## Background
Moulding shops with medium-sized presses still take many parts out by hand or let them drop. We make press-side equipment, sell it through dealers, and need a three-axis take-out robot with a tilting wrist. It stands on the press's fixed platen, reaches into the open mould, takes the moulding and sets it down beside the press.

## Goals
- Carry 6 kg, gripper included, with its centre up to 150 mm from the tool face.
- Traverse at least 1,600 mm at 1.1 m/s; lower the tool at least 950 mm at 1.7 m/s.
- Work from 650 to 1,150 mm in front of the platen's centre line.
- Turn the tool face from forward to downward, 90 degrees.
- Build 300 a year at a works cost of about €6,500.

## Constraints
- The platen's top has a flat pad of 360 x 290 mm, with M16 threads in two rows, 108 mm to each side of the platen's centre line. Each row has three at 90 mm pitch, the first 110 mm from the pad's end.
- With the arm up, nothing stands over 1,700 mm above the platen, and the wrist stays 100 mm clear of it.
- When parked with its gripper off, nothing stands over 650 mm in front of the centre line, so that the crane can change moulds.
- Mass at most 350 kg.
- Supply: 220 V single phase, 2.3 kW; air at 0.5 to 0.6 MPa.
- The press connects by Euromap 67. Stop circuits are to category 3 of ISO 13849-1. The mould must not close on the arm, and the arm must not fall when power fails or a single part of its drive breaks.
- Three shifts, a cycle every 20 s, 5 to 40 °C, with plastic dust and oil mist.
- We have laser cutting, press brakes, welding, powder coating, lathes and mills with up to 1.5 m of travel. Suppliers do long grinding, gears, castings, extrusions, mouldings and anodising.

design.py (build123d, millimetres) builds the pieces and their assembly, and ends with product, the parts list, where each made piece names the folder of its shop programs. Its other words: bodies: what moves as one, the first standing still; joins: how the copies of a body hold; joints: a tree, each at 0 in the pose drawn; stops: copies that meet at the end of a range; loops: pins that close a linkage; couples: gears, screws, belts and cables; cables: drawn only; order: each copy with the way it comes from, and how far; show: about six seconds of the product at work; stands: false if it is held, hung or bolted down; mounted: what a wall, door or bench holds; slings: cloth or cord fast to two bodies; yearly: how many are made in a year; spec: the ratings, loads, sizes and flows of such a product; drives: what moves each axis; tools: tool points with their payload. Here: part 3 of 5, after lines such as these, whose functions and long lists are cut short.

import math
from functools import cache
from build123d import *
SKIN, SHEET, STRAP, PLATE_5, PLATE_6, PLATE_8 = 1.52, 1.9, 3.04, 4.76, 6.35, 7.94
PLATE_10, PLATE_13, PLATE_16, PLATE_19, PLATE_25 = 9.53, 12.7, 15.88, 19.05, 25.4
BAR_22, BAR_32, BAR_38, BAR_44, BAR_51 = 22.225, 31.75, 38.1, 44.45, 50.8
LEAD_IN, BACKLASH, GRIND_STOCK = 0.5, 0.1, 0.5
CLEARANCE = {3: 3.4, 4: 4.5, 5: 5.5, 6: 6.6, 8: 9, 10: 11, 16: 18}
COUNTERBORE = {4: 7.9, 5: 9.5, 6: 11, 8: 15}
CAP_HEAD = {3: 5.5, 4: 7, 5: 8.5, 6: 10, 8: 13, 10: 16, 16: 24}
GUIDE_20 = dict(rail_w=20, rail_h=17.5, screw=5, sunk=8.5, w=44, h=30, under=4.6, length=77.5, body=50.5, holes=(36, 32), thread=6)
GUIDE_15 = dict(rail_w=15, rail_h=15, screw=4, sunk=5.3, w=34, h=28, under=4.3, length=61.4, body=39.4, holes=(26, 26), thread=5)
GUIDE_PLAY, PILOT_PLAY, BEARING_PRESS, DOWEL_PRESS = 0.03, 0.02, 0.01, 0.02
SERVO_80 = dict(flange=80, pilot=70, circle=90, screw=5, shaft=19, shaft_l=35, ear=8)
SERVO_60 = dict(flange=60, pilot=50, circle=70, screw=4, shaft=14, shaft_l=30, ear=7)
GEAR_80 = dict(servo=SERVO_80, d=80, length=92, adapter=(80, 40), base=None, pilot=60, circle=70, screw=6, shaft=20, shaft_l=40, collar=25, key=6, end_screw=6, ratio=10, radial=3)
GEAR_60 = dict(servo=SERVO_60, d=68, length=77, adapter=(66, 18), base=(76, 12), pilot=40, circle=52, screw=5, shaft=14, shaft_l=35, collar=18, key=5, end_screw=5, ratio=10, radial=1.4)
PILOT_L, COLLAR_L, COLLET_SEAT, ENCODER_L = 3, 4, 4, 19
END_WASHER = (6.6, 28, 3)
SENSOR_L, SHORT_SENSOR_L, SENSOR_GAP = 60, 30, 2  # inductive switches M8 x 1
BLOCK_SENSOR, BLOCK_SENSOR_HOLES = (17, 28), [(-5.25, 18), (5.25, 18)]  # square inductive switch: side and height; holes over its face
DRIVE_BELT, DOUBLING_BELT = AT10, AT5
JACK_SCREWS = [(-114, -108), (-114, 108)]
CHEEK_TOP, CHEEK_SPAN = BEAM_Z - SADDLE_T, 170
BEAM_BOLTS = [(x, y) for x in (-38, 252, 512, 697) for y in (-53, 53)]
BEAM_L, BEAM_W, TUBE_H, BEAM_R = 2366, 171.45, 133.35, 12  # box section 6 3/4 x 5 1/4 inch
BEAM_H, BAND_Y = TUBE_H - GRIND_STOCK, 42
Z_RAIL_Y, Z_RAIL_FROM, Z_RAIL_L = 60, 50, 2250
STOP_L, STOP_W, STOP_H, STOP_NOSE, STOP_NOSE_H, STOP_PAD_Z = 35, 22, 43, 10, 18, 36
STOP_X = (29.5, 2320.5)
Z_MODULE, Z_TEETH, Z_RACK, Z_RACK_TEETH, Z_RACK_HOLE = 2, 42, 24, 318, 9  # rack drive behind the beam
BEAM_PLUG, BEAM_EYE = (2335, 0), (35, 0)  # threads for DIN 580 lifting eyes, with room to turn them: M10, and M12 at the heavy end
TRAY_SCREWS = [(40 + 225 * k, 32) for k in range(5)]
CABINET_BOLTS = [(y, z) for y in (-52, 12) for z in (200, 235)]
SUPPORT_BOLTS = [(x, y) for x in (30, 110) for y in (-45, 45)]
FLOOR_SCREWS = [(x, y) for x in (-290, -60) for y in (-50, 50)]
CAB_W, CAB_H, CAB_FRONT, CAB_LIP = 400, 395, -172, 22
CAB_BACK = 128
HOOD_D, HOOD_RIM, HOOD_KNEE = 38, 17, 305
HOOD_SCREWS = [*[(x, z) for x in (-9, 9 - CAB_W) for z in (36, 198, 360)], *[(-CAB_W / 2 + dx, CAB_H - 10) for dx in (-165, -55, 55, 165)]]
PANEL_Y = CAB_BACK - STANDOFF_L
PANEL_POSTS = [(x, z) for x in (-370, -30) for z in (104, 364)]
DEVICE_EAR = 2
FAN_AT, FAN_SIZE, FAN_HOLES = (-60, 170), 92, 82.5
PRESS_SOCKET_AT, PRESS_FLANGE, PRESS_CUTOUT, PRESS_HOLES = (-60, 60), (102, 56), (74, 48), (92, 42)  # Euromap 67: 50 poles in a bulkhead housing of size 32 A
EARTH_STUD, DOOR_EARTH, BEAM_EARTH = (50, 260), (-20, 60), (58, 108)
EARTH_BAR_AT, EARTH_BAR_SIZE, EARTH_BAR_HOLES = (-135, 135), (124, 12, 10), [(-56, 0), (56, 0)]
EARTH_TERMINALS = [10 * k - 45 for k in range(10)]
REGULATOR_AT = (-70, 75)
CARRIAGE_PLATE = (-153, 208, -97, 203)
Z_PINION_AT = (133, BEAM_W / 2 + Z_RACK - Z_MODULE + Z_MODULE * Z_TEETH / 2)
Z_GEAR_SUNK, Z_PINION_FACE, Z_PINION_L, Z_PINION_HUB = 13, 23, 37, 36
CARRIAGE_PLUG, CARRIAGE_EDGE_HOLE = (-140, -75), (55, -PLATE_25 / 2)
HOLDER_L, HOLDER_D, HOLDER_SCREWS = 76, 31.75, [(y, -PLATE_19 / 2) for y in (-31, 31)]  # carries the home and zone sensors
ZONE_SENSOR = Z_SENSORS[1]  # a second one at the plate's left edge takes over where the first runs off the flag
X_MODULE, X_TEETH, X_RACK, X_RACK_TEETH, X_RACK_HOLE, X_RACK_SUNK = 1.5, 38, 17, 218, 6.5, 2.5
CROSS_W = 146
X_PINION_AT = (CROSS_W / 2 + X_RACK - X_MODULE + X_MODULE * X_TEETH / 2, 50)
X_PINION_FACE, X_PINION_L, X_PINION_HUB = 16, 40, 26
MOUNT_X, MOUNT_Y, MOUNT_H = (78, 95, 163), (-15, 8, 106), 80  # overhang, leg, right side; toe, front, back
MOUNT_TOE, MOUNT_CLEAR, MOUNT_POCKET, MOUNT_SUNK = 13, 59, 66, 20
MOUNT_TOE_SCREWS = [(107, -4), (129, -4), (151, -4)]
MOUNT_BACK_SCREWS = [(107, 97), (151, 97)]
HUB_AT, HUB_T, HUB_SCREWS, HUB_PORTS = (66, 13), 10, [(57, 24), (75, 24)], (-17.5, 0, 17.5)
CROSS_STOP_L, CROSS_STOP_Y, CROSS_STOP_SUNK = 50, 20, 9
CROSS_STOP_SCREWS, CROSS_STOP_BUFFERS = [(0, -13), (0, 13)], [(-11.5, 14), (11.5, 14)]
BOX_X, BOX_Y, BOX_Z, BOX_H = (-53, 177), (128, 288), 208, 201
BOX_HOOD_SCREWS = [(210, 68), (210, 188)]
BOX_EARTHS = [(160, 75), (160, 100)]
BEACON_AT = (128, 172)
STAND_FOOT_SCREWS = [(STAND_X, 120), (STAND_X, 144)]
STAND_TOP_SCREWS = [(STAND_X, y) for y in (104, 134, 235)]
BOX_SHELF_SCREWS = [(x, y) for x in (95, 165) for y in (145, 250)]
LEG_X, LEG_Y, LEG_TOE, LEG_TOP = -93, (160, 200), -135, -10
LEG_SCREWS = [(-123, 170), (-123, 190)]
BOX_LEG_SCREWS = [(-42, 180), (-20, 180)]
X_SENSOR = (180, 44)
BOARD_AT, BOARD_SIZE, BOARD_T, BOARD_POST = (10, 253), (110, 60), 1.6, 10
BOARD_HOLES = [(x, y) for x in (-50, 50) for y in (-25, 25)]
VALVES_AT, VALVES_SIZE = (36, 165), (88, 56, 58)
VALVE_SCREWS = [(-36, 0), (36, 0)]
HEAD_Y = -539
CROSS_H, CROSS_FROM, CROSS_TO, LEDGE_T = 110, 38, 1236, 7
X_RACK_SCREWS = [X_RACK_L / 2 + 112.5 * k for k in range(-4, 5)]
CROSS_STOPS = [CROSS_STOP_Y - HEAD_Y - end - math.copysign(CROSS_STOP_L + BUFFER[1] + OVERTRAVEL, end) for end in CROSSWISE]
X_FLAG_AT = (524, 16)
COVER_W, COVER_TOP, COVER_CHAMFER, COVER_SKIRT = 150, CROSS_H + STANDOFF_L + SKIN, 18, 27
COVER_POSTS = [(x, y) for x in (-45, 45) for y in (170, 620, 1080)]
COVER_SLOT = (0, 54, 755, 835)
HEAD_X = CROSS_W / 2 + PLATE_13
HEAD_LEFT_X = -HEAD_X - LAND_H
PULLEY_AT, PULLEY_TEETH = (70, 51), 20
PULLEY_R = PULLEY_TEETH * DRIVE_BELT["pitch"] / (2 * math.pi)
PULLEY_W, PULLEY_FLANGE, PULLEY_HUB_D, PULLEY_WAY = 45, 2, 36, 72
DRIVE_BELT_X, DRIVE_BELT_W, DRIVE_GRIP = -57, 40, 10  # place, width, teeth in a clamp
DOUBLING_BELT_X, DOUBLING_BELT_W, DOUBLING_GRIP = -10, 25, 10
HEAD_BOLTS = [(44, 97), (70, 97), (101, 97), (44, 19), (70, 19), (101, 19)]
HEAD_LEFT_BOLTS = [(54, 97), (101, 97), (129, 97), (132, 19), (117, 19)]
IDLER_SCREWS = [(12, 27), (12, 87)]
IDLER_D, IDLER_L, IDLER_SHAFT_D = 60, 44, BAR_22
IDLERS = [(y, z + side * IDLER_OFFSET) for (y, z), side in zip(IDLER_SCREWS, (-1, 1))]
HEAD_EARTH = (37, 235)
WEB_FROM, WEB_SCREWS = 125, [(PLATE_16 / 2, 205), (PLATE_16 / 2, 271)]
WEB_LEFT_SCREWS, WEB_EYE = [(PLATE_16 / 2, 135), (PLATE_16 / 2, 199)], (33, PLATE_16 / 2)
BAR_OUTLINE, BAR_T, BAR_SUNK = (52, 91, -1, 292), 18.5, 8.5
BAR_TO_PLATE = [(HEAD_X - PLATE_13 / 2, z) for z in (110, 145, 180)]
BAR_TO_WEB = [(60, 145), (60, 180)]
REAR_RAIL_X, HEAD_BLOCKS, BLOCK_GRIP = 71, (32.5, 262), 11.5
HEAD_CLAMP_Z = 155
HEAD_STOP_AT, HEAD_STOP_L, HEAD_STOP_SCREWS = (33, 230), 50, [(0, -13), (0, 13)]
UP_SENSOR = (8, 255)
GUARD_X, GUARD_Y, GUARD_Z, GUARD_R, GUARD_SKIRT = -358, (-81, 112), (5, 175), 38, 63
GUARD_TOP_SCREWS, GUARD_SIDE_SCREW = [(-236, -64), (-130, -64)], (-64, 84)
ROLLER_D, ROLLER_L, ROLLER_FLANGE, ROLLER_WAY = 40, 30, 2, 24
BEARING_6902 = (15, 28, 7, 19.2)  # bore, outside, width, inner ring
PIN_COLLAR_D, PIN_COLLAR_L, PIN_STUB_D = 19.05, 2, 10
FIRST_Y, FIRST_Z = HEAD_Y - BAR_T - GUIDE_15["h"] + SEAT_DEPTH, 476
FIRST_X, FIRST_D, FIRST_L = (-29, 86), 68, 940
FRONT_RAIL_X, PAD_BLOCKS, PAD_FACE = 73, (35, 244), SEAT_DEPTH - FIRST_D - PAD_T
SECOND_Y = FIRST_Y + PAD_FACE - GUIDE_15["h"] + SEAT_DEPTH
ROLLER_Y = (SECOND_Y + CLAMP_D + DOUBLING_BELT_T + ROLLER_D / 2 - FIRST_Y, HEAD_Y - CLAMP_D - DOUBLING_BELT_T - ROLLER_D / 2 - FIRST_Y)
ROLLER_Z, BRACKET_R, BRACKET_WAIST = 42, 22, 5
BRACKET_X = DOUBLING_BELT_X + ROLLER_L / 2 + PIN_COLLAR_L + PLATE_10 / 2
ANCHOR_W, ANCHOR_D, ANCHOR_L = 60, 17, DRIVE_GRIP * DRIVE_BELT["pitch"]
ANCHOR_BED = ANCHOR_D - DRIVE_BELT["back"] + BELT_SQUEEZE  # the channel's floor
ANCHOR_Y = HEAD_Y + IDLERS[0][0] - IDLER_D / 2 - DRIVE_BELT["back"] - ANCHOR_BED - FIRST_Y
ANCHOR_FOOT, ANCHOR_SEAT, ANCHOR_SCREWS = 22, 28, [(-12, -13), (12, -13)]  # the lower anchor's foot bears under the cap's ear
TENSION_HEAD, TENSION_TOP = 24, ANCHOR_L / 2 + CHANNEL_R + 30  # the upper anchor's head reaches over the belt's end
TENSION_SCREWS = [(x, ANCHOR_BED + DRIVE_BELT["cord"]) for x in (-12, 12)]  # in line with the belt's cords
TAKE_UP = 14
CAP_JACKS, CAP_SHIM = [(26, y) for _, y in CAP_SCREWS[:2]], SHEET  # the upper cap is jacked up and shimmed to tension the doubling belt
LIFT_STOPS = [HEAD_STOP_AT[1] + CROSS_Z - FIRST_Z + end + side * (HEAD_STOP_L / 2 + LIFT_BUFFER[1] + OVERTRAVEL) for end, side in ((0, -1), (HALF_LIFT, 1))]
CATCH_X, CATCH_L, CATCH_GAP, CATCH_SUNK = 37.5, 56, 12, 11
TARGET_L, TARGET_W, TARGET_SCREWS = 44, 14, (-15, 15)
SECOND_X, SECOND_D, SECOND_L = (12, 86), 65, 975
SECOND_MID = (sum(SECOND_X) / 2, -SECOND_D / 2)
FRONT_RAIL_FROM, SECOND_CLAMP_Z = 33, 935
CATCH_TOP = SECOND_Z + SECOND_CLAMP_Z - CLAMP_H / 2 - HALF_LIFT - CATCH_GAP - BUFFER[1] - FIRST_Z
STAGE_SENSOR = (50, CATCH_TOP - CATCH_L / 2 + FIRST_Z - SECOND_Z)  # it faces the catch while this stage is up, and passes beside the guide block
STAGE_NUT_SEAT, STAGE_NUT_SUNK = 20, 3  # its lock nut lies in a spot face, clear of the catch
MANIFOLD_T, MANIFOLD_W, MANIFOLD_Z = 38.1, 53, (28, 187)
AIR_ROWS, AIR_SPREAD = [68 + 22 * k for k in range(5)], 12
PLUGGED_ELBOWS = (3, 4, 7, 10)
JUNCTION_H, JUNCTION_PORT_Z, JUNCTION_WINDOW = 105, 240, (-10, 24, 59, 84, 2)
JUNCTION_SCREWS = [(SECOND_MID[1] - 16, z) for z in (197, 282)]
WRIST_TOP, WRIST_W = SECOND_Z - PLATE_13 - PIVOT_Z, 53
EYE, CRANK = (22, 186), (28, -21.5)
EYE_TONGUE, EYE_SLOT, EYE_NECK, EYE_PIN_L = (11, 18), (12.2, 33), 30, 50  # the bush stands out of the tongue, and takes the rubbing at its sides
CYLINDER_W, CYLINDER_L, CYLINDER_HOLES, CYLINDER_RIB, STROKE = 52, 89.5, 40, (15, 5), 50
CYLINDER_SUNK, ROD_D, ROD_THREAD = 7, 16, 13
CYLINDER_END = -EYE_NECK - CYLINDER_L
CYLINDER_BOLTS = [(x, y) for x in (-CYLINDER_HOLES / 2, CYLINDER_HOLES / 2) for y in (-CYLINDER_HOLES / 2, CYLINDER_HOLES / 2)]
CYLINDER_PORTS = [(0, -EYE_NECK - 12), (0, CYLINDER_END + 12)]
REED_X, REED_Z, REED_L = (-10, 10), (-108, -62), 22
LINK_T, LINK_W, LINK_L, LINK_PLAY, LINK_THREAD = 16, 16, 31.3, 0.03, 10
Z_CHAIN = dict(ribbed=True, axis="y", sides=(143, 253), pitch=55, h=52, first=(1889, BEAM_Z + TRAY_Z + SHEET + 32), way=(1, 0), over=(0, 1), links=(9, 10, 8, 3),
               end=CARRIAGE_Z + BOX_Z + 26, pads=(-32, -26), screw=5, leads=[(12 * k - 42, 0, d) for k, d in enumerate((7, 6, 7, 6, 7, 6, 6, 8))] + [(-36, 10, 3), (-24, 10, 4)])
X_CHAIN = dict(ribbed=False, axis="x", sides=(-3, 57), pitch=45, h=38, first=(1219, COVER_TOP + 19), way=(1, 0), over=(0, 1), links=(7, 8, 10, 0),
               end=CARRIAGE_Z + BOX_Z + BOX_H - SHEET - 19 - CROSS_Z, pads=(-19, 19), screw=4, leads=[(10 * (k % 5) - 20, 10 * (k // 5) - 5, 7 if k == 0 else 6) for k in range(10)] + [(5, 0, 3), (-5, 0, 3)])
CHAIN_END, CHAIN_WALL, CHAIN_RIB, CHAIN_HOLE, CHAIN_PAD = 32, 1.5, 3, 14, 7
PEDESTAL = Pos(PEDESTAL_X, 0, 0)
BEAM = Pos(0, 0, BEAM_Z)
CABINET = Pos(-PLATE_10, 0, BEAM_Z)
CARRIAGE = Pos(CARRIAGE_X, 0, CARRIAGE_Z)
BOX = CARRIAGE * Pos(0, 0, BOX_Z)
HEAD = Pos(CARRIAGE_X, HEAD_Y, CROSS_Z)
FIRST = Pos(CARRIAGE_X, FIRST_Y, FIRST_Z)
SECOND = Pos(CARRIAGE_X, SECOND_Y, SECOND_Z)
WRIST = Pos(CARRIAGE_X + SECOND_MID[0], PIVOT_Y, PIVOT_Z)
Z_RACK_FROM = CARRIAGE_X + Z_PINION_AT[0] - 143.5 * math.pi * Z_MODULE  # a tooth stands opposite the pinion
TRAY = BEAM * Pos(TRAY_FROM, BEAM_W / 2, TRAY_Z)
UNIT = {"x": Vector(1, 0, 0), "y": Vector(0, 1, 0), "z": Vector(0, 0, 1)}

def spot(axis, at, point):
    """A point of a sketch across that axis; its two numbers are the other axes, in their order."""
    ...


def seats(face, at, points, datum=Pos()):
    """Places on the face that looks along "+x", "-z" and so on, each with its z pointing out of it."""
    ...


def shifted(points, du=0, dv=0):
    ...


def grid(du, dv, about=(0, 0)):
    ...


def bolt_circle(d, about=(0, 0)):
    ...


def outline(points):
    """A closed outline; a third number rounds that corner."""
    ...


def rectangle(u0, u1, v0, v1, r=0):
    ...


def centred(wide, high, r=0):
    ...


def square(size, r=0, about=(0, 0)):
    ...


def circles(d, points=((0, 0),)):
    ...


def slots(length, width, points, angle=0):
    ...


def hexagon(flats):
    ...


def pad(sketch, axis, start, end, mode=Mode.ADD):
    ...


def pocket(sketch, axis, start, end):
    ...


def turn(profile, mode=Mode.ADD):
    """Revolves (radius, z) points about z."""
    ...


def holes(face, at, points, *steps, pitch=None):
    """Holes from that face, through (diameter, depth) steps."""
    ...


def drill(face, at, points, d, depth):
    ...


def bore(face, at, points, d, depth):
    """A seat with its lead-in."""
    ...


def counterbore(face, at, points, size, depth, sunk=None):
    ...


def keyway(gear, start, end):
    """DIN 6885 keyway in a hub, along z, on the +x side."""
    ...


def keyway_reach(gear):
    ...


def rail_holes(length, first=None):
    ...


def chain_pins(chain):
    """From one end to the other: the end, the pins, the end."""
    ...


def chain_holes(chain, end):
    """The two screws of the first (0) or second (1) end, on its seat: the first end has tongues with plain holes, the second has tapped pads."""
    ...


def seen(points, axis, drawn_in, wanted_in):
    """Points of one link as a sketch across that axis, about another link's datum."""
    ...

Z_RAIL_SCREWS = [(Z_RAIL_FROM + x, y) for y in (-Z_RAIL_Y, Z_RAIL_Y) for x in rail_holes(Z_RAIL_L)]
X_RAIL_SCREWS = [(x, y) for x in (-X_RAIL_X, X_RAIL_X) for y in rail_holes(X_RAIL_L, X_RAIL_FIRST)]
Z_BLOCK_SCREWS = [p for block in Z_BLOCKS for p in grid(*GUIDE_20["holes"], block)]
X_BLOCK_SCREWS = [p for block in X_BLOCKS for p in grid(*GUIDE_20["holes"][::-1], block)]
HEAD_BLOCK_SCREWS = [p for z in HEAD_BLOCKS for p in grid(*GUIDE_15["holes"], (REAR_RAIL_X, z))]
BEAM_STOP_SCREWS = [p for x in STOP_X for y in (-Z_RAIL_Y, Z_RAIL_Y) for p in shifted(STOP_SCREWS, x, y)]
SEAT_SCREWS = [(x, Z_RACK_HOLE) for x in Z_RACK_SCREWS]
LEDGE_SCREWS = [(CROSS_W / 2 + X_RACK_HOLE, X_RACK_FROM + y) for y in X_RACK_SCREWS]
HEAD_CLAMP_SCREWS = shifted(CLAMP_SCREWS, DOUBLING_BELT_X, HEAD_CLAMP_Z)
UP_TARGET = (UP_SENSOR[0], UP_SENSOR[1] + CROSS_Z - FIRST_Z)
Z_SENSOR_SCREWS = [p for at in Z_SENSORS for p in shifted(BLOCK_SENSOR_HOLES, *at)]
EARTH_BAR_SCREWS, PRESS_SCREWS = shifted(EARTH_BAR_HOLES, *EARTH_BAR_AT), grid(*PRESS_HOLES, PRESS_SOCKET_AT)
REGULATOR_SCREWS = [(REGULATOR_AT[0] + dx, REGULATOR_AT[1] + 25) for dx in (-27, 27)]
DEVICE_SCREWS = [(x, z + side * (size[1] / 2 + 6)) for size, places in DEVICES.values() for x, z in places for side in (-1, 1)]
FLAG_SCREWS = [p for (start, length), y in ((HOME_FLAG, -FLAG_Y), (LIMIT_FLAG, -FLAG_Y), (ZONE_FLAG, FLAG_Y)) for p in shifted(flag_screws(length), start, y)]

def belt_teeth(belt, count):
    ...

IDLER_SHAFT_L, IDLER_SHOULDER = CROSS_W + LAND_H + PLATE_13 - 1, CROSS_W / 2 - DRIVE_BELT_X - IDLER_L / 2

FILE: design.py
def rail_section(guide, play=0):
    half, top, waist = guide["rail_w"] / 2 + play, guide["rail_h"] + play, guide["rail_w"] / 2 - 2.5 + play
    side = [(half, 0), (half, top - 12 + play), (waist, top - 10 + play), (waist, top - 7 - play), (half, top - 5 - 2 * play), (half, top - 1.5), (half - 1.5, top)]
    return outline([*side, *[(-u, v) for u, v in side[::-1]]])


@cache
def make_rail(size, length, first=None):
    guide = {20: GUIDE_20, 15: GUIDE_15}[size]
    sunk, wide, narrow = guide["sunk"], 2 * guide["screw"] - 0.5, CLEARANCE[guide["screw"]]
    with BuildPart() as rail:
        pad(rail_section(guide), "x", 0, length)
        holes("+z", guide["rail_h"], [(x, 0) for x in rail_holes(length, first)], (wide, 0), (wide, sunk), (narrow, sunk), (narrow, guide["rail_h"]))
    return rail.part


@cache
def make_block(size):
    """Its datum is on the rail's seat."""
    guide = {20: GUIDE_20, 15: GUIDE_15}[size]
    half, top, end = guide["w"] / 2, guide["h"], guide["length"] / 2
    with BuildPart() as block:
        pad(rectangle(-half, half, guide["under"], top, 0.8), "x", -guide["body"] / 2, guide["body"] / 2)
        pad(rectangle(0.6 - half, half - 0.6, guide["under"] + 0.4, top - 0.8, 2), "x", 2 - end, end - 2)
        pad(rectangle(1.2 - half, half - 1.2, guide["under"] + 0.8, top - 1.4, 2), "x", -end, end)
        pad(circles(5, [(0, top - 8)]), "x", end, end + size / 2 - 2)  # grease nipple
        pocket(rail_section(guide, GUIDE_PLAY), "x", -end, end)
        drill("+z", top, grid(*guide["holes"]), guide["screw"], guide["thread"])
    return block.part


def rack(module, teeth, size, screws, screw, sunk):
    pitch, line, flank = math.pi * module, size - module, math.tan(math.radians(20))
    tooth = [(-pitch / 4 - 1.25 * module * flank, line - 1.25 * module), (-pitch / 4 + module * flank, size)]
    tooth += [(-u, v) for u, v in tooth[::-1]]
    with BuildPart() as bar:
        pad(outline([(0, 0), (0, tooth[0][1]), *[((k + 0.5) * pitch + u, v) for k in range(teeth) for u, v in tooth], (teeth * pitch, tooth[0][1]), (teeth * pitch, 0)]), "z", 0, size)
        counterbore("+z", size, screws, screw, size, sunk=sunk)
    return bar.part


def make_z_rack():
    return rack(Z_MODULE, Z_RACK_TEETH, Z_RACK, SEAT_SCREWS, 6, 7)


def make_x_rack():
    return rack(X_MODULE, X_RACK_TEETH, X_RACK, [(x, X_RACK_HOLE) for x in X_RACK_SCREWS], 5, X_RACK_SUNK)


def servo_section(servo):
    """Square, with its corners relieved for the flange screws."""
    half, relief = servo["flange"] / 2, servo["circle"] / math.sqrt(8) - CAP_HEAD[servo["screw"]] / 2 - 1
    corner = [(half, relief, 1), (relief, relief, 3), (relief, half, 1)]
    return outline([(u * a - v * b, u * b + v * a, r) for a, b in ((1, 0), (0, 1), (-1, 0), (0, -1)) for u, v, r in corner])


def make_servo(servo, length):
    half = servo["flange"] / 2
    with BuildPart() as case:
        pad(square(servo["flange"], 4), "z", 0, servo["ear"])
        pad(servo_section(servo), "z", 0, length)
        pad(circles(servo["pilot"]), "z", -PILOT_L, 0)
        pad(rectangle(-10, 10, half, half + 14, 2), "z", 12, 26)  # keyed power socket
        drill("-z", 0, bolt_circle(servo["circle"]), CLEARANCE[servo["screw"]], servo["ear"])
        drill("-z", -PILOT_L, [(0, 0)], servo["shaft"] + 0.1, length)
    return case.part


def make_encoder(servo):
    half = servo["flange"] / 2
    with BuildPart() as encoder:
        pad(servo_section(servo), "z", 0, ENCODER_L)
        pad(rectangle(-8, 8, half, half + 12, 2), "z", 2, 14)  # keyed signal socket
    return encoder.part


def make_servo_shaft(servo, length):
    r = servo["shaft"] / 2
    with BuildPart() as shaft:
        turn([(0, -servo["shaft_l"]), (r - LEAD_IN, -servo["shaft_l"]), (r, LEAD_IN - servo["shaft_l"]), (r, length - PILOT_L - 1), (0, length - PILOT_L - 1)])
    return shaft.part


def collet_screw(gear):
    return gear["servo"]["shaft"] / 2 + 4.5, gear["length"] - 12


def make_gearbox(gear):
    servo, length, (adapter, high) = gear["servo"], gear["length"], gear["adapter"]
    with BuildPart() as case:
        turn([(0, -PILOT_L), (gear["pilot"] / 2, -PILOT_L), (gear["pilot"] / 2, 0), (gear["d"] / 2, 0), (gear["d"] / 2, 37), (gear["d"] / 2 - 0.8, 38), (gear["d"] / 2, 39), (gear["d"] / 2, length - high), (0, length - high)])
        pad(square(adapter, 5), "z", length - high, length)
        if gear["base"]:
            pad(square(gear["base"][0], 6), "z", 0, gear["base"][1])
        drill("+z", length, [(0, 0)], servo["pilot"], PILOT_L + 0.5)
        drill("+z", length, [(0, 0)], servo["shaft"] + 24, servo["shaft_l"] + 4)
        drill("+z", length, [(0, 0)], gear["collar"] + 0.1, length + PILOT_L)
        drill("+z", length, bolt_circle(servo["circle"]), servo["screw"], 12)
        drill("-z", 0, bolt_circle(gear["circle"]), gear["screw"], 14)
        drill("+x", adapter / 2, [collet_screw(gear)], 9, adapter / 2 - 8)  # a key reaches the collet's screw here
    return case.part


def make_gear_input(gear):
    """The sun's shaft, with the slit collet that grips the motor's."""
    servo, length = gear["servo"], gear["length"]
    floor = length - servo["shaft_l"]
    with BuildPart() as sun:
        pad(circles(gear["collar"]), "z", floor - 14, floor - 3)
        pad(circles(servo["shaft"] + 22), "z", floor - 3, length - 6)
        drill("+z", length - 6, [(0, 0)], servo["shaft"], servo["shaft_l"] - 5.5)
        pocket(rectangle(-0.75, 0.75, 0, servo["shaft"] + 11), "z", floor + 4, length - 6)
        drill("+x", 2 * servo["shaft"], [collet_screw(gear)], COUNTERBORE[4], 2 * servo["shaft"] - COLLET_SEAT)
        drill("+x", COLLET_SEAT, [collet_screw(gear)], CLEARANCE[4], COLLET_SEAT)
        drill("-x", -servo["shaft"], [collet_screw(gear)], 4, servo["shaft"])
    return sun.part


def make_gear_output(gear):
    end, r = -gear["shaft_l"], gear["shaft"] / 2
    with BuildPart() as shaft:
        turn([(0, end), (r - LEAD_IN, end), (r, end + LEAD_IN), (r, -COLLAR_L), (gear["collar"] / 2, -COLLAR_L), (gear["collar"] / 2, gear["length"] - gear["servo"]["shaft_l"] - 14.2), (0, gear["length"] - gear["servo"]["shaft_l"] - 14.2)])
        pad(slots(gear["shaft_l"] - COLLAR_L - 6, gear["key"], [(0, (end - COLLAR_L) / 2)], 90), "x", 0, keyway_reach(gear) - 0.3)
        drill("-z", end, [(0, 0)], gear["end_screw"], 18)
    return shaft.part


PULLEY_L = DRIVE_BELT_X + PULLEY_W / 2 - HEAD_LEFT_X - COLLAR_L


def drive_tooth(root, at=0):
    """The section of a tooth of the drive belt."""
    foot, tip, crest = DRIVE_BELT["groove"][0] / 2, DRIVE_BELT["tip"] / 2, root - DRIVE_BELT["tooth"]
    return outline([(root, at - foot), (root, at + foot), (crest, at + tip), (crest, at - tip)])


def make_drive_pulley():
    """Its hub butts on the gearbox's collar."""
    r, start = PULLEY_R - DRIVE_BELT["cord"], PULLEY_L - PULLEY_W
    gap = drive_tooth(r)
    with BuildSketch() as gaps:
        with PolarLocations(0, PULLEY_TEETH):
            add(gap)
    with BuildPart() as pulley:
        pad(circles(2 * r), "z", start, PULLEY_L)
        pocket(gaps.sketch, "z", start, PULLEY_L)
        for z in (start, PULLEY_L - PULLEY_FLANGE):
            pad(circles(2 * r + 5), "z", z, z + PULLEY_FLANGE)
        pad(circles(PULLEY_HUB_D), "z", 0, start)
        bore("-z", 0, [(0, 0)], GEAR_80["shaft"], PULLEY_L)
        keyway(GEAR_80, 0, PULLEY_L)
    return pulley.part


def drive_belt_turns(out):
    """The drive belt's way round the upper idler, the pulley and the lower idler, so far behind the teeth's roots: centre, radius, first and last angle."""
    idler, pulley = IDLER_D / 2 + DRIVE_BELT["back"] - out, PULLEY_R - DRIVE_BELT["cord"] + out
    towards = [(math.degrees(math.atan2(PULLEY_AT[1] - z, PULLEY_AT[0] - y)), math.degrees(math.acos((idler + pulley) / math.dist(PULLEY_AT, (y, z))))) for y, z in IDLERS]
    lower, upper = towards[0][0] + towards[0][1], towards[1][0] - towards[1][1]
    return [(IDLERS[1], idler, -180, upper), (PULLEY_AT, pulley, upper + 180, lower - 180), (IDLERS[0], idler, lower, 180)]


def make_drive_belt():
    """The stretch of the open belt that lies in the head; its teeth, which mesh with the pulley, aren't drawn"""
    with BuildPart() as belt:
        with BuildSketch() as back:
            with BuildLine():
                sides = [[CenterArc(centre, r, first, last - first) for centre, r, first, last in drive_belt_turns(out)] for out in (0, DRIVE_BELT["back"])]
                for arcs in sides:
                    for one, other in zip(arcs, arcs[1:]):
                        Line(one @ 1, other @ 0)
                for end in (0, 1):
                    Line(sides[0][-end] @ end, sides[1][-end] @ end)
            make_face()
        pad(back.sketch, "x", -DRIVE_BELT_W / 2, DRIVE_BELT_W / 2)
    return belt.part


@cache
def make_drive_belt_end():
    """An end of the same belt, as it lies squeezed in its anchor."""
    with BuildPart() as end:
        pad(centred(DRIVE_BELT_W, ANCHOR_L), "y", ANCHOR_BED, ANCHOR_D)
        for _, z in belt_teeth(DRIVE_BELT, DRIVE_GRIP):
            pad(drive_tooth(ANCHOR_BED, z), "x", -DRIVE_BELT_W / 2, DRIVE_BELT_W / 2)
    return end.part


ROLLER_LEVELS = (-PLATE_13 - ROLLER_Z, FIRST_L + CAP_SHIM + PLATE_13 + ROLLER_Z)


def make_doubling_belt():
    loop, half = lambda r: rectangle(ROLLER_Y[0] - r, ROLLER_Y[1] + r, ROLLER_LEVELS[0] - r, ROLLER_LEVELS[1] + r, r), DOUBLING_BELT_W / 2
    root = ROLLER_D / 2 + DOUBLING_BELT["tooth"]
    with BuildPart() as belt:
        pad(loop(root + DOUBLING_BELT["back"]), "x", -half, half)
        pocket(loop(ROLLER_D / 2), "x", -half, half)
        pocket(rectangle(ROLLER_Y[0] - root, ROLLER_Y[1] + root, *ROLLER_LEVELS), "x", -half, half)
    return belt.part


def chain_leads(chain, end):
    """Where each lead or hose of a chain has its plug at the first (0) or second (1) end."""
    tip, middle = chain_pins(chain)[-end], sum(chain["sides"]) / 2
    return [spot(chain["axis"], middle + across, tuple(tip + Vector(chain["over"]) * (out if end else -out))) for across, out, _ in chain["leads"]]


def make_chain(chain):
    """Side links on their pins, cross bars, end brackets, and the leads that lie in it."""
    pins, axis, (near, far), half = chain_pins(chain), chain["axis"], chain["sides"], chain["h"] / 2
    way, over, middle = Vector(chain["way"]), Vector(chain["over"]), (near + far) / 2
    links = [(Location((a + b) / 2, (0, 0, math.degrees(math.atan2((b - a).Y, (b - a).X)))), (b - a).length) for a, b in zip(pins, pins[1:])]
    joints, sunk = [tuple(p)[:2] for p in pins[1:-1]], CHAIN_RIB * chain["ribbed"]
    with BuildSketch() as cheek:
        for place, length in links:
            with Locations(place):
                Rectangle(length, 2 * half)
        with Locations(*joints):
            Circle(half - 0.3)
    with BuildSketch() as ribs:
        with Locations(*joints):
            Circle(0.8 * half)
            Circle(0.8 * half - CHAIN_WALL, mode=Mode.SUBTRACT)
            Circle(0.3 * half)
            Circle(0.3 * half - CHAIN_WALL, mode=Mode.SUBTRACT)
    bars, rims = (Sketch() + [place * Pos(0, side * (half - CHAIN_WALL / 2)) * Rectangle(share * length, CHAIN_WALL, mode=Mode.PRIVATE) for place, length in links for side in (-1, 1)] for share in (0.42, 0.78))
    with BuildPart() as links_and_leads:
        for face, inward in ((near, 1), (far, -1)):
            pad(cheek.sketch, axis, face + inward * sunk, face + inward * (sunk + CHAIN_WALL))
            pad(ribs.sketch + rims if chain["ribbed"] else rims, axis, face, face + inward * CHAIN_RIB)
        pad(bars, axis, near + CHAIN_RIB, far - CHAIN_RIB)
        for end, seat in enumerate(chain["pads"]):
            corner = lambda along, across: tuple(pins[-end] + way * along + over * across)[:2]
            block = lambda a0, a1, c0, c1: outline([corner(a0, c0), corner(a1, c0), corner(a1, c1), corner(a0, c1)])
            inward = -math.copysign(1, seat)
            pad(block(0, CHAIN_WALL, -half, half), axis, near + sunk, far - sunk)  # carries the plugs
            for side in (near + CHAIN_RIB, far - 19):
                pad(block(0, CHAIN_HOLE + 7, seat, seat + inward * (CHAIN_PAD if end else abs(seat) - half + CHAIN_WALL)), axis, side, side + 19 - CHAIN_RIB)
                if not end:
                    pad(block(-CHAIN_HOLE - 7, CHAIN_WALL, seat, seat + inward * CHAIN_RIB), axis, side, side + 19 - CHAIN_RIB)
            drill(*chain_seat(chain, end), *((chain["screw"], CHAIN_PAD) if end else (CLEARANCE[chain["screw"]], CHAIN_RIB)))
        before, steps, _, level = chain["links"]
        start, finish, last = pins[before + 1], pins[before + steps], pins[-2 - level]
        radius, reach = (finish - start).length / 2, max(p.dot(way) for p in pins) + 1 - start.dot(way)
        corners = [pins[0], start + way * reach, finish + way * reach + over * (reach * (finish - last).dot(over) / (finish - last).dot(way)), last, pins[-1]]
        with BuildLine() as route:
            FilletPolyline(*[spot(axis, middle, tuple(p)) for p in corners], radius=min(radius, reach) - 6)
        across = Plane(route.line @ 0, z_dir=route.line % 0)
        with BuildSketch(across) as cores:
            for plug, (_, _, d) in zip(chain_leads(chain, 0), chain["leads"]):
                with Locations(tuple(across.to_local_coords(plug))[:2]):
                    Circle(d / 2)
        sweep(cores.sketch, route.line)
    return links_and_leads.part


def chain_seat(chain, end):
    """The face on which that end is screwed down: its way, its place, its holes."""
    axis = "z" if chain["over"] == (0, 1) else "y"
    points = chain_holes(chain, end)
    return ("+" if chain["pads"][end] > 0 else "-") + axis, points[0].dot(UNIT[axis]), seen(points, axis, Pos(), Pos())


def make_cylinder():
    half, (wide, high) = CYLINDER_W / 2, CYLINDER_RIB
    with BuildPart() as body:
        pad(square(CYLINDER_W, 3), "z", CYLINDER_END, -EYE_NECK)
        pad(rectangle(-wide / 2, wide / 2, 0, half + high, 1), "z", CYLINDER_END, -EYE_NECK)  # carries the ports
        for x in REED_X:  # grooves of the reed switches
            pocket(rectangle(x - 2.2, x + 2.2, -half, 4 - half), "z", CYLINDER_END, -EYE_NECK)
        drill("-z", CYLINDER_END, [(0, 0)], ROD_D + 0.1, CYLINDER_L - 8)
        counterbore("-z", CYLINDER_END, CYLINDER_BOLTS, 5, CYLINDER_L, sunk=CYLINDER_SUNK)
        drill("+y", half + high, CYLINDER_PORTS, 10, 8)
    return body.part


@cache
def make_reed_switch():
    with BuildPart() as switch:
        pad(rectangle(-2.2, 2.2, 0, 4, 0.5), "z", 0, REED_L)
    return switch.part


def make_piston_rod():
    with BuildPart() as rod:
        turn([(0, ROD_THREAD), (4, ROD_THREAD), (4, 0), (ROD_D / 2, 0), (ROD_D / 2, 86), (0, 86)])
    return rod.part


ELBOW_H, ELBOW_ARM = 14, 20


@cache
def make_elbow():
    """Push-in elbow; the hose leaves along +x."""
    with BuildPart() as elbow:
        turn([(0, -6), (5, -6), (5, 0), (5.5, 0), (5.5, ELBOW_H + 5.5, 4), (0, ELBOW_H + 5.5)])
        pad(hexagon(12), "z", 0, 5)
        pad(circles(10.4, [(0, ELBOW_H)]), "x", 0, ELBOW_ARM - 3)
        pad(circles(12, [(0, ELBOW_H)]), "x", ELBOW_ARM - 3, ELBOW_ARM)
        drill("+x", ELBOW_ARM, [(0, ELBOW_H)], 6, ELBOW_ARM)
        drill("-z", -6, [(0, 0)], 4, ELBOW_H + 6)
    return elbow.part


@cache
def make_throttle_elbow():
    """An elbow with a slotted needle that throttles the exhaust."""
    with BuildPart() as elbow:
        add(make_elbow())
        pad(circles(7), "z", ELBOW_H + 4, ELBOW_H + 9)
        pocket(rectangle(-0.5, 0.5, -4, 4), "z", ELBOW_H + 7.5, ELBOW_H + 9)
    return elbow.part


@cache
def make_hose_plug():
    with BuildPart() as plug:
        turn([(0, -14), (2.5, -14), (3, -13), (3, 5), (4, 5), (4, 14, 1), (0, 14)])
    return plug.part


@cache
def make_hose_nipple():
    with BuildPart() as nipple:
        turn([(1.2, -5), (2.5, -5), (2.5, 0), (5, 0), (5, 16), (3.05, 16), (3.05, 4), (1.2, 4)])
    return nipple.part


def make_junction_box():
    middle, half = SECOND_MID[1], MANIFOLD_W / 2
    with BuildPart() as box:
        pad(rectangle(middle - half, middle + half, 0, JUNCTION_H, 2), "x", 0, MANIFOLD_T)
        pad(rectangle(middle - half, middle + half, 0, JUNCTION_H + 16, 2), "x", 0, 3)
        pocket(Pos(middle, 0) * rectangle(*JUNCTION_WINDOW), "x", MANIFOLD_T - 1.5, MANIFOLD_T)
        pad(circles(4, [(middle + dy, JUNCTION_H - 40) for dy in (4, 12, 20)]), "x", MANIFOLD_T - 1.5, MANIFOLD_T)  # lamps
        counterbore("+x", MANIFOLD_T, shifted(JUNCTION_SCREWS, 0, -MANIFOLD_Z[1]), 4, MANIFOLD_T)
    return box.part


@cache
def make_sensor(length):
    """Its face is at z = 0, its lead at the top."""
    with BuildPart() as sensor:
        turn([(0, 0), (4, 0), (4, length - 5), (3, length - 5), (3, length), (0, length)])
    return sensor.part


@cache
def make_block_sensor():
    """Its face is at z = 0, its back at x = 0, its lead at the top."""
    side, high = BLOCK_SENSOR
    with BuildPart() as sensor:
        pad(square(side, 1, (side / 2, 0)), "z", 0, high)
        drill("+x", side, BLOCK_SENSOR_HOLES, 3.2, side)
    return sensor.part


def make_beacon_base():
    with BuildPart() as base:
        turn([(4, -12), (8, -12), (8, 0), (16, 0), (16, 9), (35, 9, 4), (36, 53), (32, 53), (32, 14), (4, 14)])
        pocket(circles(5, [(37 * math.cos(k * math.pi / 8), 37 * math.sin(k * math.pi / 8)) for k in range(16)]), "z", 16, 48)  # flutes
    return base.part


def make_beacon_lens():
    with BuildPart() as lens:
        turn([(33.5, 0), (36, 0), (35.5, 11), (34.5, 12), (33, 70, 8), (0, 72), (0, 70), (31, 68, 6), (32.5, 12)])
        for k in range(24):  # flutes
            pocket(circles(2, [(35 * math.cos(k * math.pi / 12), 35 * math.sin(k * math.pi / 12))]), "z", 14, 45)
    return lens.part


def make_grommet(hole, wall, lining=1.5):
    r = hole / 2
    with BuildPart() as grommet:
        turn([(r - lining, -wall - 3), (r + 0.8, -wall - 3), (r + 1.5, -wall), (r, -wall), (r, 0), (r + lining + 2, 0), (r + lining + 2, 3, 2), (r - lining, 3)])
    return grommet.part


def make_cover_trim():
    x0, x1, y0, y1 = COVER_SLOT
    loop = lambda by: rectangle(x0 - by, x1 + by, y0 - by, y1 + by, 6 + by)
    with BuildPart() as trim:
        pad(loop(1.5), "z", -SKIN - 1, 1)
        pocket(loop(2), "z", -SKIN, 0)
        pad(loop(0), "z", -SKIN, 0)
        pocket(loop(-1), "z", -SKIN - 1, 1)
    return trim.part


def make_sensor_hub():
    """Two sensors plug in, and one lead takes both to the board."""
    with BuildPart() as hub:
        pad(rectangle(-26, 26, -7, 17, 2), "x", 0, HUB_T)
        pad(circles(9, [(y, 0) for y in HUB_PORTS]), "x", HUB_T, HUB_T + 9)
        drill("+x", HUB_T, shifted(HUB_SCREWS, -HUB_AT[0], -HUB_AT[1]), CLEARANCE[4], HUB_T)
    return hub.part


def make_valve_island():
    """Five tool circuits with their ejector and switches, and the wrist's valve."""
    wide, deep, high = VALVES_SIZE
    with BuildPart() as island:
        pad(rectangle(-wide / 2, wide / 2, -deep / 2, deep / 2, 2), "z", 0, 22)
        for k in range(6):
            pad(rectangle(14 * k - 41, 14 * k - 29, 2 - deep / 2, deep / 2 - 2, 1), "z", 22, high)
        drill("-z", 0, VALVE_SCREWS, 4, 10)
    return island.part


@cache
def make_device(wide, high, deep):
    """A cased unit on the cabinet's panel, with a terminal strip near the top and an ear at each end."""
    with BuildPart() as device:
        pad(rectangle(-wide / 2, wide / 2, -high / 2, high / 2, 2), "y", -deep, 0)
        pad(rectangle(-wide / 2, wide / 2, -high / 2 - 12, high / 2 + 12, 2), "y", -DEVICE_EAR, 0)
        pocket(rectangle(6 - wide / 2, wide / 2 - 6, high / 2 - 30, high / 2 - 10, 1), "y", -deep, 1.5 - deep)
        for k in range(int(deep // 14) - 1):
            pocket(rectangle(5 - wide / 2, wide / 2 - 5, -14 * k - 20, -14 * k - 14), "z", high / 2 - 3, high / 2)
        drill("+y", 0, [(0, side * (high / 2 + 6)) for side in (-1, 1)], CLEARANCE[4], DEVICE_EAR)
    return device.part


def make_fan():
    with BuildPart() as fan:
        pad(square(FAN_SIZE, 5), "z", 0, 25)
        pocket(circles(FAN_SIZE - 5), "z", 0, 25)
        pad(circles(36), "z", 2, 25)
        for angle in (45, 135):
            pad(slots(FAN_SIZE, 5, [(0, 0)], angle), "z", 22, 25)
        drill("-z", 0, grid(FAN_HOLES, FAN_HOLES), 4, 10)
    return fan.part


def panel_part(outside, thread, inside):
    """Something that a nut holds in a wall: (radius, z) steps of its outer part, its thread, the length behind it."""
    with BuildPart() as part:
        turn([(0, -inside), (thread / 2, -inside), (thread / 2, 0), *outside, (0, outside[-1][1])])
    return part.part


def make_stop_button():
    return panel_part([(14.5, 0), (14.5, 12), (10, 12), (10, 18), (20, 18), (20, 28, 7)], 22, 40)


@cache
def make_socket():
    with BuildPart() as socket:
        add(panel_part([(14, 0), (14, 3), (11, 3), (11, 16)], 22, 20))
        drill("+z", 16, [(0, 0)], 17, 11)
        pad(rectangle(6.5, 9, -1.2, 1.2), "z", 5, 16)  # key
    return socket.part


def make_press_socket():
    with BuildPart() as housing:
        pad(centred(*PRESS_FLANGE, 4), "z", 0, 4)
        pad(centred(PRESS_CUTOUT[0] + 8, PRESS_FLANGE[1], 4), "z", 4, 29)
        pocket(centred(*PRESS_CUTOUT, 2), "z", 12, 29)
        pad(centred(PRESS_CUTOUT[0] - 6, PRESS_CUTOUT[1] - 4, 2), "z", -15, 22)  # two inserts of 25 poles
        pocket(centred(PRESS_CUTOUT[0], 3), "z", 12, 22)
        drill("+z", 4, grid(*PRESS_HOLES), CLEARANCE[4], 4)
    return housing.part


def make_earth_bar():
    """Each wire has a terminal of its own."""
    wide, deep, high = EARTH_BAR_SIZE
    with BuildPart() as bar:
        pad(centred(wide, high), "y", -deep, 0)
        pad(circles(5, [(x, 0) for x in EARTH_TERMINALS]), "y", -deep - 2, -deep)
        drill("+y", 0, EARTH_BAR_HOLES, CLEARANCE[4], deep)
    return bar.part


@cache
def make_gland():
    with BuildPart() as gland:
        add(panel_part([(12, 0), (12, 24, 5)], 20, 10))
        pad(hexagon(25), "z", 0, 5)
        drill("+z", 24, [(0, 0)], 10.2, 34)
    return gland.part


def make_regulator():
    with BuildPart() as unit:
        pad(square(40, 4, (0, 25)), "z", -20, 15)
        pad(circles(36, [(0, 25)]), "z", -70, -20)
        pad(circles(28, [(0, 25)]), "z", 15, 55)
        pad(circles(30), "y", 45, 55)
        pad(circles(14, [(25, 0)]), "x", 20, 30)  # the works' air hose couples here
        pad(circles(8, [(25, 0)]), "x", 30, 48)
        drill("+x", 48, [(25, 0)], 5.5, 28)
        pad(rectangle(-34, 34, -20, 33, 3), "y", 0, 2)
        pad(rectangle(-15, 15, -15, 10), "y", 2, 5)
        drill("-y", 0, shifted(REGULATOR_SCREWS, -REGULATOR_AT[0], -REGULATOR_AT[1]), CLEARANCE[4], 2)
    return unit.part


# ================================================================ places
UP, DOWN, LEFT, RIGHT, FRONT, REAR = (0, 0, 1), (0, 0, -1), (-1, 0, 0), (1, 0, 0), (0, -1, 0), (0, 1, 0)
ABOUT_Z, ABOUT_Y, QUARTER = Rot(0, 0, 180), Rot(0, 180, 0), Rot(0, 0, 90)


def posed(origin, x_way, z_way):
    return Location(Plane(origin, x_dir=x_way, z_dir=z_way))


def on_each(datums, face, at, points):
    return [seat for datum in datums for seat in seats(face, at, points, datum)]


def raised(places, by):
    return [place * Pos(0, 0, by) for place in places]


def chain_screws(chain, datum, grip=None):
    """Down through the first end's tongues, or through that grip of sheet into the second end's pads."""
    places = seats(*chain_seat(chain, 1 if grip else 0), datum)
    return raised(places, grip) if grip else raised([place * ABOUT_Y for place in places], CHAIN_RIB)


def behind(places, thickness):
    """The same holes, on the other face of a wall."""
    return [place * Pos(0, 0, -thickness) * ABOUT_Y for place in places]


BEAM_TOP, BAND_TOP = BEAM * Pos(0, 0, BEAM_H), BEAM * Pos(0, 0, TUBE_H)
STOP_BLOCKS = [BEAM_TOP * Pos(x, y) * way for x, way in zip(STOP_X, (Pos(), ABOUT_Z)) for y in (-Z_RAIL_Y, Z_RAIL_Y)]
RACK_SEAT = BEAM_TOP * Pos(Z_RACK_FROM, BEAM_W / 2)
HOOD = CABINET * Pos(0, CAB_FRONT)
PANEL_FACE = PANEL_Y - SHEET

Z_GEARBOX = CARRIAGE * Pos(*Z_PINION_AT, -Z_GEAR_SUNK)
Z_CASE = Z_GEARBOX * QUARTER  # the hole for its collet's key looks to the rear
X_GEARBOX = CARRIAGE * Pos(*X_PINION_AT, MOUNT_H)
Y_GEARBOX = HEAD * posed((HEAD_LEFT_X, *PULLEY_AT), FRONT, LEFT)
Z_MOTOR, Y_MOTOR = (gearbox * Pos(0, 0, GEAR_80["length"]) for gearbox in (Z_GEARBOX, Y_GEARBOX))
X_MOTOR = X_GEARBOX * Pos(0, 0, GEAR_60["length"]) * Rot(0, 0, -90)
Z_PINION, X_PINION = Z_GEARBOX * Pos(0, 0, -COLLAR_L - Z_PINION_L), X_GEARBOX * Pos(0, 0, -COLLAR_L - X_PINION_L)
PULLEY = HEAD * posed((HEAD_LEFT_X + COLLAR_L, *PULLEY_AT), FRONT, RIGHT)
CROSS_STOP_PLACES = [CARRIAGE * Pos(0, CROSS_STOP_Y), *[HEAD * Pos(0, y) * ABOUT_Y for y in CROSS_STOPS]]
CAPS = [FIRST * Pos(0, 0, -PLATE_13), FIRST * Pos(0, 0, FIRST_L + CAP_SHIM)]
SHIMS = [FIRST * Pos(0, 0, FIRST_L), CAPS[1] * Pos(0, -FIRST_D) * Rot(180, 0, 0)]
LIFT_STOP_PLACES = [FIRST * Pos(HEAD_STOP_AT[0], 0, z) * way for z, way in zip(LIFT_STOPS, (Pos(), ABOUT_Y))]
BRACKETS = [CAPS[0] * Pos(BRACKET_X, 0) * ABOUT_Y, CAPS[1] * Pos(BRACKET_X, 0, PLATE_13)]
ROLLER_AXES = [(y, z) for z in ROLLER_LEVELS for y in ROLLER_Y]
IDLER_SHAFTS = [HEAD * posed((CROSS_W / 2, *at), to_screw, LEFT) for at, to_screw in zip(IDLERS, (UP, DOWN))]
ROLLER_PINS = seats("-x", BRACKET_X - PLATE_10 / 2, ROLLER_AXES, FIRST)
IDLER_PLACES, ROLLER_PLACES = raised(IDLER_SHAFTS, IDLER_SHOULDER), raised(ROLLER_PINS, PIN_COLLAR_L)
WHEELS = [*[(place, IDLER_L) for place in IDLER_PLACES], *[(place, ROLLER_L) for place in ROLLER_PLACES]]
WHEEL_BEARINGS = [place * Pos(0, 0, z) for place, length in WHEELS for z in (0, length - BEARING_6902[2])]
ANCHORS = [CAPS[0] * Pos(DRIVE_BELT_X, ANCHOR_Y, -ANCHOR_SEAT), CAPS[1] * Pos(DRIVE_BELT_X, ANCHOR_Y, -TAKE_UP - TENSION_TOP)]
TENSION_HOLES = shifted(TENSION_SCREWS, DRIVE_BELT_X, ANCHOR_Y)
CLAMPS = [HEAD * Pos(DOUBLING_BELT_X, 0, HEAD_CLAMP_Z) * ABOUT_Z, SECOND * Pos(DOUBLING_BELT_X, 0, SECOND_CLAMP_Z)]
BLOCK_PAD = FIRST * Pos(0, PAD_FACE)
CATCH = BLOCK_PAD * Pos(CATCH_X, 0, CATCH_TOP)
TARGETS = [*seats("-x", -CROSS_W / 2, [X_FLAG_AT], HEAD), seats("+y", 0, [UP_TARGET], FIRST)[0] * QUARTER]
HOLDER = CARRIAGE * Pos(CARRIAGE_PLATE[1], 0)
SENSORS = [*seats("-x", -CROSS_W / 2 - STRAP - SENSOR_GAP, [X_SENSOR], CARRIAGE), *seats("+y", FIRST_Y - HEAD_Y + STRAP + SENSOR_GAP, [UP_SENSOR], HEAD)]
SENSOR_NUTS = [*seats("-x", LEG_X, [X_SENSOR], CARRIAGE), *seats("-y", 0, [UP_SENSOR], HEAD), *seats("+y", -STAGE_NUT_SUNK, [STAGE_SENSOR], SECOND)]
STAGE_SENSOR_Y = FIRST_Y + PAD_FACE - BAR_22 - SENSOR_GAP - SECOND_Y
LEFT_SENSOR = CARRIAGE * Pos(CARRIAGE_PLATE[0], *ZONE_SENSOR) * ABOUT_Z
MANIFOLD = SECOND * Pos(SECOND_X[1], 0)
ELBOWS = [seat * Rot(0, 0, angle) for dy, angle in ((-AIR_SPREAD, -150), (AIR_SPREAD, -30)) for seat in seats("+x", MANIFOLD_T, [(SECOND_MID[1] + dy, z) for z in AIR_ROWS], MANIFOLD)]
HOSE_PLUGS = [ELBOWS[k - 1] * Pos(ELBOW_ARM, 0, ELBOW_H) * Rot(0, 90, 0) for k in PLUGGED_ELBOWS]
LEAN = Rot(math.degrees(math.atan2(CRANK[0] - EYE[0], EYE[1] - CRANK[1])), 0, 0)
CYLINDER, LINK = WRIST * Pos(0, *EYE) * LEAN, WRIST * Pos(0, *CRANK) * LEAN
ROD = LINK * Pos(0, 0, LINK_L)
PORT_ELBOWS = [seat * Rot(0, 0, angle) for seat, angle in zip(seats("+y", CYLINDER_W / 2 + CYLINDER_RIB[1], CYLINDER_PORTS, CYLINDER), (-90, -55))]
REEDS = [CYLINDER * Pos(x, -CYLINDER_W / 2, z) for x, z in zip(REED_X, REED_Z)]
CHEEK_FACE = WRIST_W / 2 + PLATE_8
PIVOT_PIN = seats("-x", CHEEK_FACE, [(0, 0)], WRIST)[0]
BOARD = BOX * Pos(*BOARD_AT, BOARD_POST)
BEACON = BOX * Pos(*BEACON_AT, BOX_H)
# Earth studs: a screw through the wall, a lock washer and a nut
EARTH_SCREWS = {
    "wall": (seats("+x", 0, [EARTH_STUD], CABINET), SHEET),
    "door": (seats("-x", HOOD_RIM - CAB_W, [DOOR_EARTH], HOOD), SKIN),
    "box": (seats("-x", BOX_X[0], BOX_EARTHS, BOX), SHEET),
}
EARTH_WASHERS = [seat for places, wall in EARTH_SCREWS.values() for seat in behind(places, wall)]
HEAD_WASHER = seats("-x", CROSS_W / 2, [HEAD_EARTH], HEAD)

# Self-clinching nuts M4 in each sheet piece: its body, their seats
CLINCH_NUTS = {
    "Cabinet wall": ("frame", seats("+y", CAB_FRONT + SHEET, HOOD_SCREWS[:6], CABINET) + seats("-y", CAB_BACK - SHEET, REGULATOR_SCREWS, CABINET) + seats("+x", SHEET - CAB_W, PRESS_SCREWS, CABINET)),
    "Cabinet roof": ("frame", seats("+y", CAB_FRONT + SHEET, HOOD_SCREWS[6:], CABINET)),
    "Mounting panel": ("frame", seats("+y", PANEL_Y, DEVICE_SCREWS + EARTH_BAR_SCREWS, CABINET)),
    "Carriage box": ("carriage", seats("+z", SHEET, BOX_SHELF_SCREWS + BOX_LEG_SCREWS, BOX) + seats("-x", BOX_X[1] - SHEET, BOX_HOOD_SCREWS, BOX) + seats("+x", BOX_X[0] + SHEET, BOX_HOOD_SCREWS, BOX)),
    "Motor guard": ("cross", seats("-z", GUARD_Z[1] - SKIN - STRAP, GUARD_TOP_SCREWS, HEAD) + seats("+x", GUARD_X + SKIN + STRAP, [GUARD_SIDE_SCREW], HEAD)),
}

# Each set of screws: its body, its size, its seats.
SCREWS = {
    "jack": ("frame", "ISO4762 M16x20", seats("+z", 20, JACK_SCREWS, PEDESTAL)),
    "heel": ("frame", "ISO4762 M10x25", seats("-z", CHEEK_TOP, BEAM_BOLTS[:2], PEDESTAL)),
    "beam": ("frame", "ISO4762 M10x25", seats("-z", CHEEK_TOP, BEAM_BOLTS[2:], PEDESTAL)),
    "beam plug": ("frame", "ISO7380 M10x12", seats("+z", 0, [BEAM_PLUG], BAND_TOP)),
    "z rails": ("frame", "ISO4762 M5x16", seats("+z", GUIDE_20["rail_h"] - GUIDE_20["sunk"], Z_RAIL_SCREWS, BEAM_TOP)),
    "z racks": ("frame", "ISO4762 M6x25", seats("+z", Z_RACK - 7, SEAT_SCREWS, RACK_SEAT)),
    "stops": ("frame", "ISO4762 M5x40", seats("+z", STOP_H - 11, BEAM_STOP_SCREWS, BEAM_TOP)),
    "flags": ("frame", "ISO7380 M4x8", seats("+z", SKIN, FLAG_SCREWS, BAND_TOP)),
    "tray": ("frame", "ISO7380 M5x10", seats("+y", SHEET, TRAY_SCREWS, TRAY)),
    "z chain, tray": ("frame", "ISO7380 M5x12", chain_screws(Z_CHAIN, Pos())),
    "support": ("frame", "ISO4762 M8x16", seats("-z", -PLATE_5, SUPPORT_BOLTS, BEAM)),
    "cabinet floor": ("frame", "ISO7380 M5x8", seats("+z", SHEET, FLOOR_SCREWS, CABINET)),
    "cabinet": ("frame", "ISO4762 M8x20", seats("+x", 0, CABINET_BOLTS, BEAM)),
    "devices": ("frame", "ISO7380 M4x8", seats("-y", PANEL_FACE - DEVICE_EAR, DEVICE_SCREWS, CABINET)),
    "panel": ("frame", "ISO7380 M4x8", seats("-y", PANEL_FACE, PANEL_POSTS, CABINET)),
    "fan": ("frame", "ISO7380 M4x10", seats("-x", -CAB_W, grid(FAN_HOLES, FAN_HOLES, FAN_AT), CABINET)),
    "regulator": ("frame", "ISO7380 M4x8", seats("+y", CAB_BACK + 2, REGULATOR_SCREWS, CABINET)),
    "press socket": ("frame", "ISO7380 M4x10", seats("-x", -CAB_W - 4, PRESS_SCREWS, CABINET)),
    **{f"{name} earth": ("carriage" if name == "box" else "frame", "ISO7380 M4x12", places) for name, (places, _) in EARTH_SCREWS.items()},
    "earth bar": ("frame", "ISO7380 M4x16", seats("-y", PANEL_FACE - EARTH_BAR_SIZE[1], EARTH_BAR_SCREWS, CABINET)),
    "beam earth": ("frame", "ISO7380 M5x10", seats("-x", -SHEET, [BEAM_EARTH], CABINET)),
    "hood": ("frame", "ISO7380 M4x6", seats("-y", CAB_FRONT - SKIN, HOOD_SCREWS, CABINET)),
    "z blocks": ("carriage", "ISO4762 M5x25", seats("+z", -5.5, Z_BLOCK_SCREWS, CARRIAGE)),
    "x blocks": ("carriage", "ISO4762 M5x20", seats("-z", 8.5 - PLATE_25, X_BLOCK_SCREWS, CARRIAGE)),
    "carriage plug": ("carriage", "ISO4762 M10x12", seats("+z", 0, [CARRIAGE_PLUG], CARRIAGE)),
    "z gearbox": ("carriage", "ISO4762 M6x16", seats("-z", 6.5 - PLATE_25, bolt_circle(GEAR_80["circle"], Z_PINION_AT), CARRIAGE)),
    "z motor": ("carriage", "ISO4762 M5x16", seats("+z", SERVO_80["ear"], bolt_circle(SERVO_80["circle"]), Z_MOTOR)),
    "z collet": ("z rotor", "ISO4762 M4x12", seats("+x", COLLET_SEAT, [collet_screw(GEAR_80)], Z_CASE)),
    "x collet": ("x rotor", "ISO4762 M4x12", seats("+x", COLLET_SEAT, [collet_screw(GEAR_60)], X_GEARBOX)),
    "y collet": ("y rotor", "ISO4762 M4x12", seats("+x", COLLET_SEAT, [collet_screw(GEAR_80)], Y_GEARBOX)),
    "z pinion": ("z pinion", "ISO4762 M6x20", seats("-z", -END_WASHER[2], [(0, 0)], Z_PINION)),
    "x gearbox": ("carriage", "ISO4762 M5x25", seats("-z", MOUNT_CLEAR + 5.5, bolt_circle(GEAR_60["circle"], X_PINION_AT), CARRIAGE)),
    "x motor": ("carriage", "ISO4762 M4x16", seats("+z", SERVO_60["ear"], bolt_circle(SERVO_60["circle"]), X_MOTOR)),
    "x pinion": ("x pinion", "ISO4762 M5x25", seats("-z", -2, [(0, 0)], X_PINION)),
    "mount toe": ("carriage", "ISO4762 M6x25", seats("+z", MOUNT_TOE, MOUNT_TOE_SCREWS, CARRIAGE)),
    "mount back": ("carriage", "ISO4762 M6x70", seats("+z", MOUNT_H - MOUNT_SUNK, MOUNT_BACK_SCREWS, CARRIAGE)),
    "hub": ("carriage", "ISO4762 M4x16", seats("+x", MOUNT_X[2] + HUB_T, HUB_SCREWS, CARRIAGE)),
    "holder": ("carriage", "ISO4762 M5x40", seats("+x", HOLDER_D, HOLDER_SCREWS, HOLDER)),
    "z sensors": ("carriage", "ISO4762 M3x25", seats("+x", HOLDER_D + BLOCK_SENSOR[0], Z_SENSOR_SCREWS, HOLDER)),
    "zone sensor": ("carriage", "ISO4762 M3x25", seats("+x", BLOCK_SENSOR[0], BLOCK_SENSOR_HOLES, LEFT_SENSOR)),
    "middle stop": ("carriage", "ISO4762 M8x30", seats("+z", PLATE_25 - CROSS_STOP_SUNK, CROSS_STOP_SCREWS, CROSS_STOP_PLACES[0])),
    "stand foot": ("carriage", "ISO4762 M5x30", seats("-z", 5.5 - PLATE_25, STAND_FOOT_SCREWS, CARRIAGE)),
    "stand top": ("carriage", "ISO4762 M5x16", seats("+z", 0, STAND_TOP_SCREWS, BOX)),
    "leg": ("carriage", "ISO4762 M6x16", seats("+z", PLATE_5, LEG_SCREWS, CARRIAGE)),
    "box": ("carriage", "ISO7380 M4x10", seats("-z", -PLATE_5, BOX_SHELF_SCREWS + BOX_LEG_SCREWS, BOX)),
    "valves": ("carriage", "ISO7380 M4x10", seats("-z", 0, shifted(VALVE_SCREWS, *VALVES_AT), BOX)),
    "board": ("carriage", "ISO7380 M3x6", seats("+z", BOARD_T, BOARD_HOLES, BOARD)),
    "box hood": ("carriage", "ISO7380 M4x6", seats("+x", BOX_X[1] + SKIN, BOX_HOOD_SCREWS, BOX) + seats("-x", BOX_X[0] - SKIN, BOX_HOOD_SCREWS, BOX)),
    "z chain, shelf": ("carriage", "ISO7380 M5x10", chain_screws(Z_CHAIN, Pos(), PLATE_5)),
    "x chain, box": ("carriage", "ISO7380 M4x8", chain_screws(X_CHAIN, HEAD, SHEET)),
    "x rails": ("cross", "ISO4762 M5x20", seats("-z", GUIDE_20["sunk"] - GUIDE_20["rail_h"], X_RAIL_SCREWS, HEAD)),
    "x rack": ("cross", "ISO4762 M5x20", seats("+z", LEDGE_T + X_RACK - X_RACK_SUNK, LEDGE_SCREWS, HEAD)),
    "rear stop": ("cross", "ISO4762 M8x25", seats("+z", PLATE_25 - CROSS_STOP_SUNK, CROSS_STOP_SCREWS, CROSS_STOP_PLACES[1])),
    "front stop": ("cross", "ISO4762 M8x25", seats("+z", PLATE_25 - CROSS_STOP_SUNK, CROSS_STOP_SCREWS, CROSS_STOP_PLACES[2])),
    "x target": ("cross", "ISO10642 M4x10", seats("+z", STRAP, [(x, 0) for x in TARGET_SCREWS], TARGETS[0])),
    "cover": ("cross", "ISO7380 M4x8", seats("+z", COVER_TOP, COVER_POSTS, HEAD)),
    "x chain, beam": ("cross", "ISO7380 M4x12", chain_screws(X_CHAIN, HEAD)),
    "y gearbox": ("cross", "ISO4762 M6x16", seats("+x", HEAD_LEFT_X + PLATE_13 - 6.5, bolt_circle(GEAR_80["circle"], PULLEY_AT), HEAD)),
    "y motor": ("cross", "ISO4762 M5x16", seats("+z", SERVO_80["ear"], bolt_circle(SERVO_80["circle"]), Y_MOTOR)),
    "left plate": ("cross", "ISO4762 M6x25", seats("-x", HEAD_LEFT_X + 6.5, HEAD_LEFT_BOLTS, HEAD)),
    "web": ("cross", "ISO4762 M6x25", seats("-x", HEAD_LEFT_X + 6.5, WEB_LEFT_SCREWS, HEAD)),
    "right plate": ("cross", "ISO4762 M6x16", seats("+x", HEAD_X - 6.5, HEAD_BOLTS + IDLER_SCREWS + WEB_SCREWS, HEAD)),
    "head earth": ("cross", "ISO4762 M6x25", seats("+x", HEAD_X, [HEAD_EARTH], HEAD)),
    "head blocks": ("cross", "ISO4762 M4x16", seats("+y", BLOCK_GRIP - BAR_T, HEAD_BLOCK_SCREWS, HEAD)),
    "block bar": ("cross", "ISO4762 M5x20", seats("-y", BAR_SUNK - BAR_T, BAR_TO_PLATE + BAR_TO_WEB, HEAD)),
    "head stop": ("cross", "ISO4762 M8x30", seats("+y", PLATE_16, shifted(HEAD_STOP_SCREWS, *HEAD_STOP_AT), HEAD)),
    "head belt": ("cross", "ISO4762 M4x45", seats("+y", PLATE_16, HEAD_CLAMP_SCREWS, HEAD)),
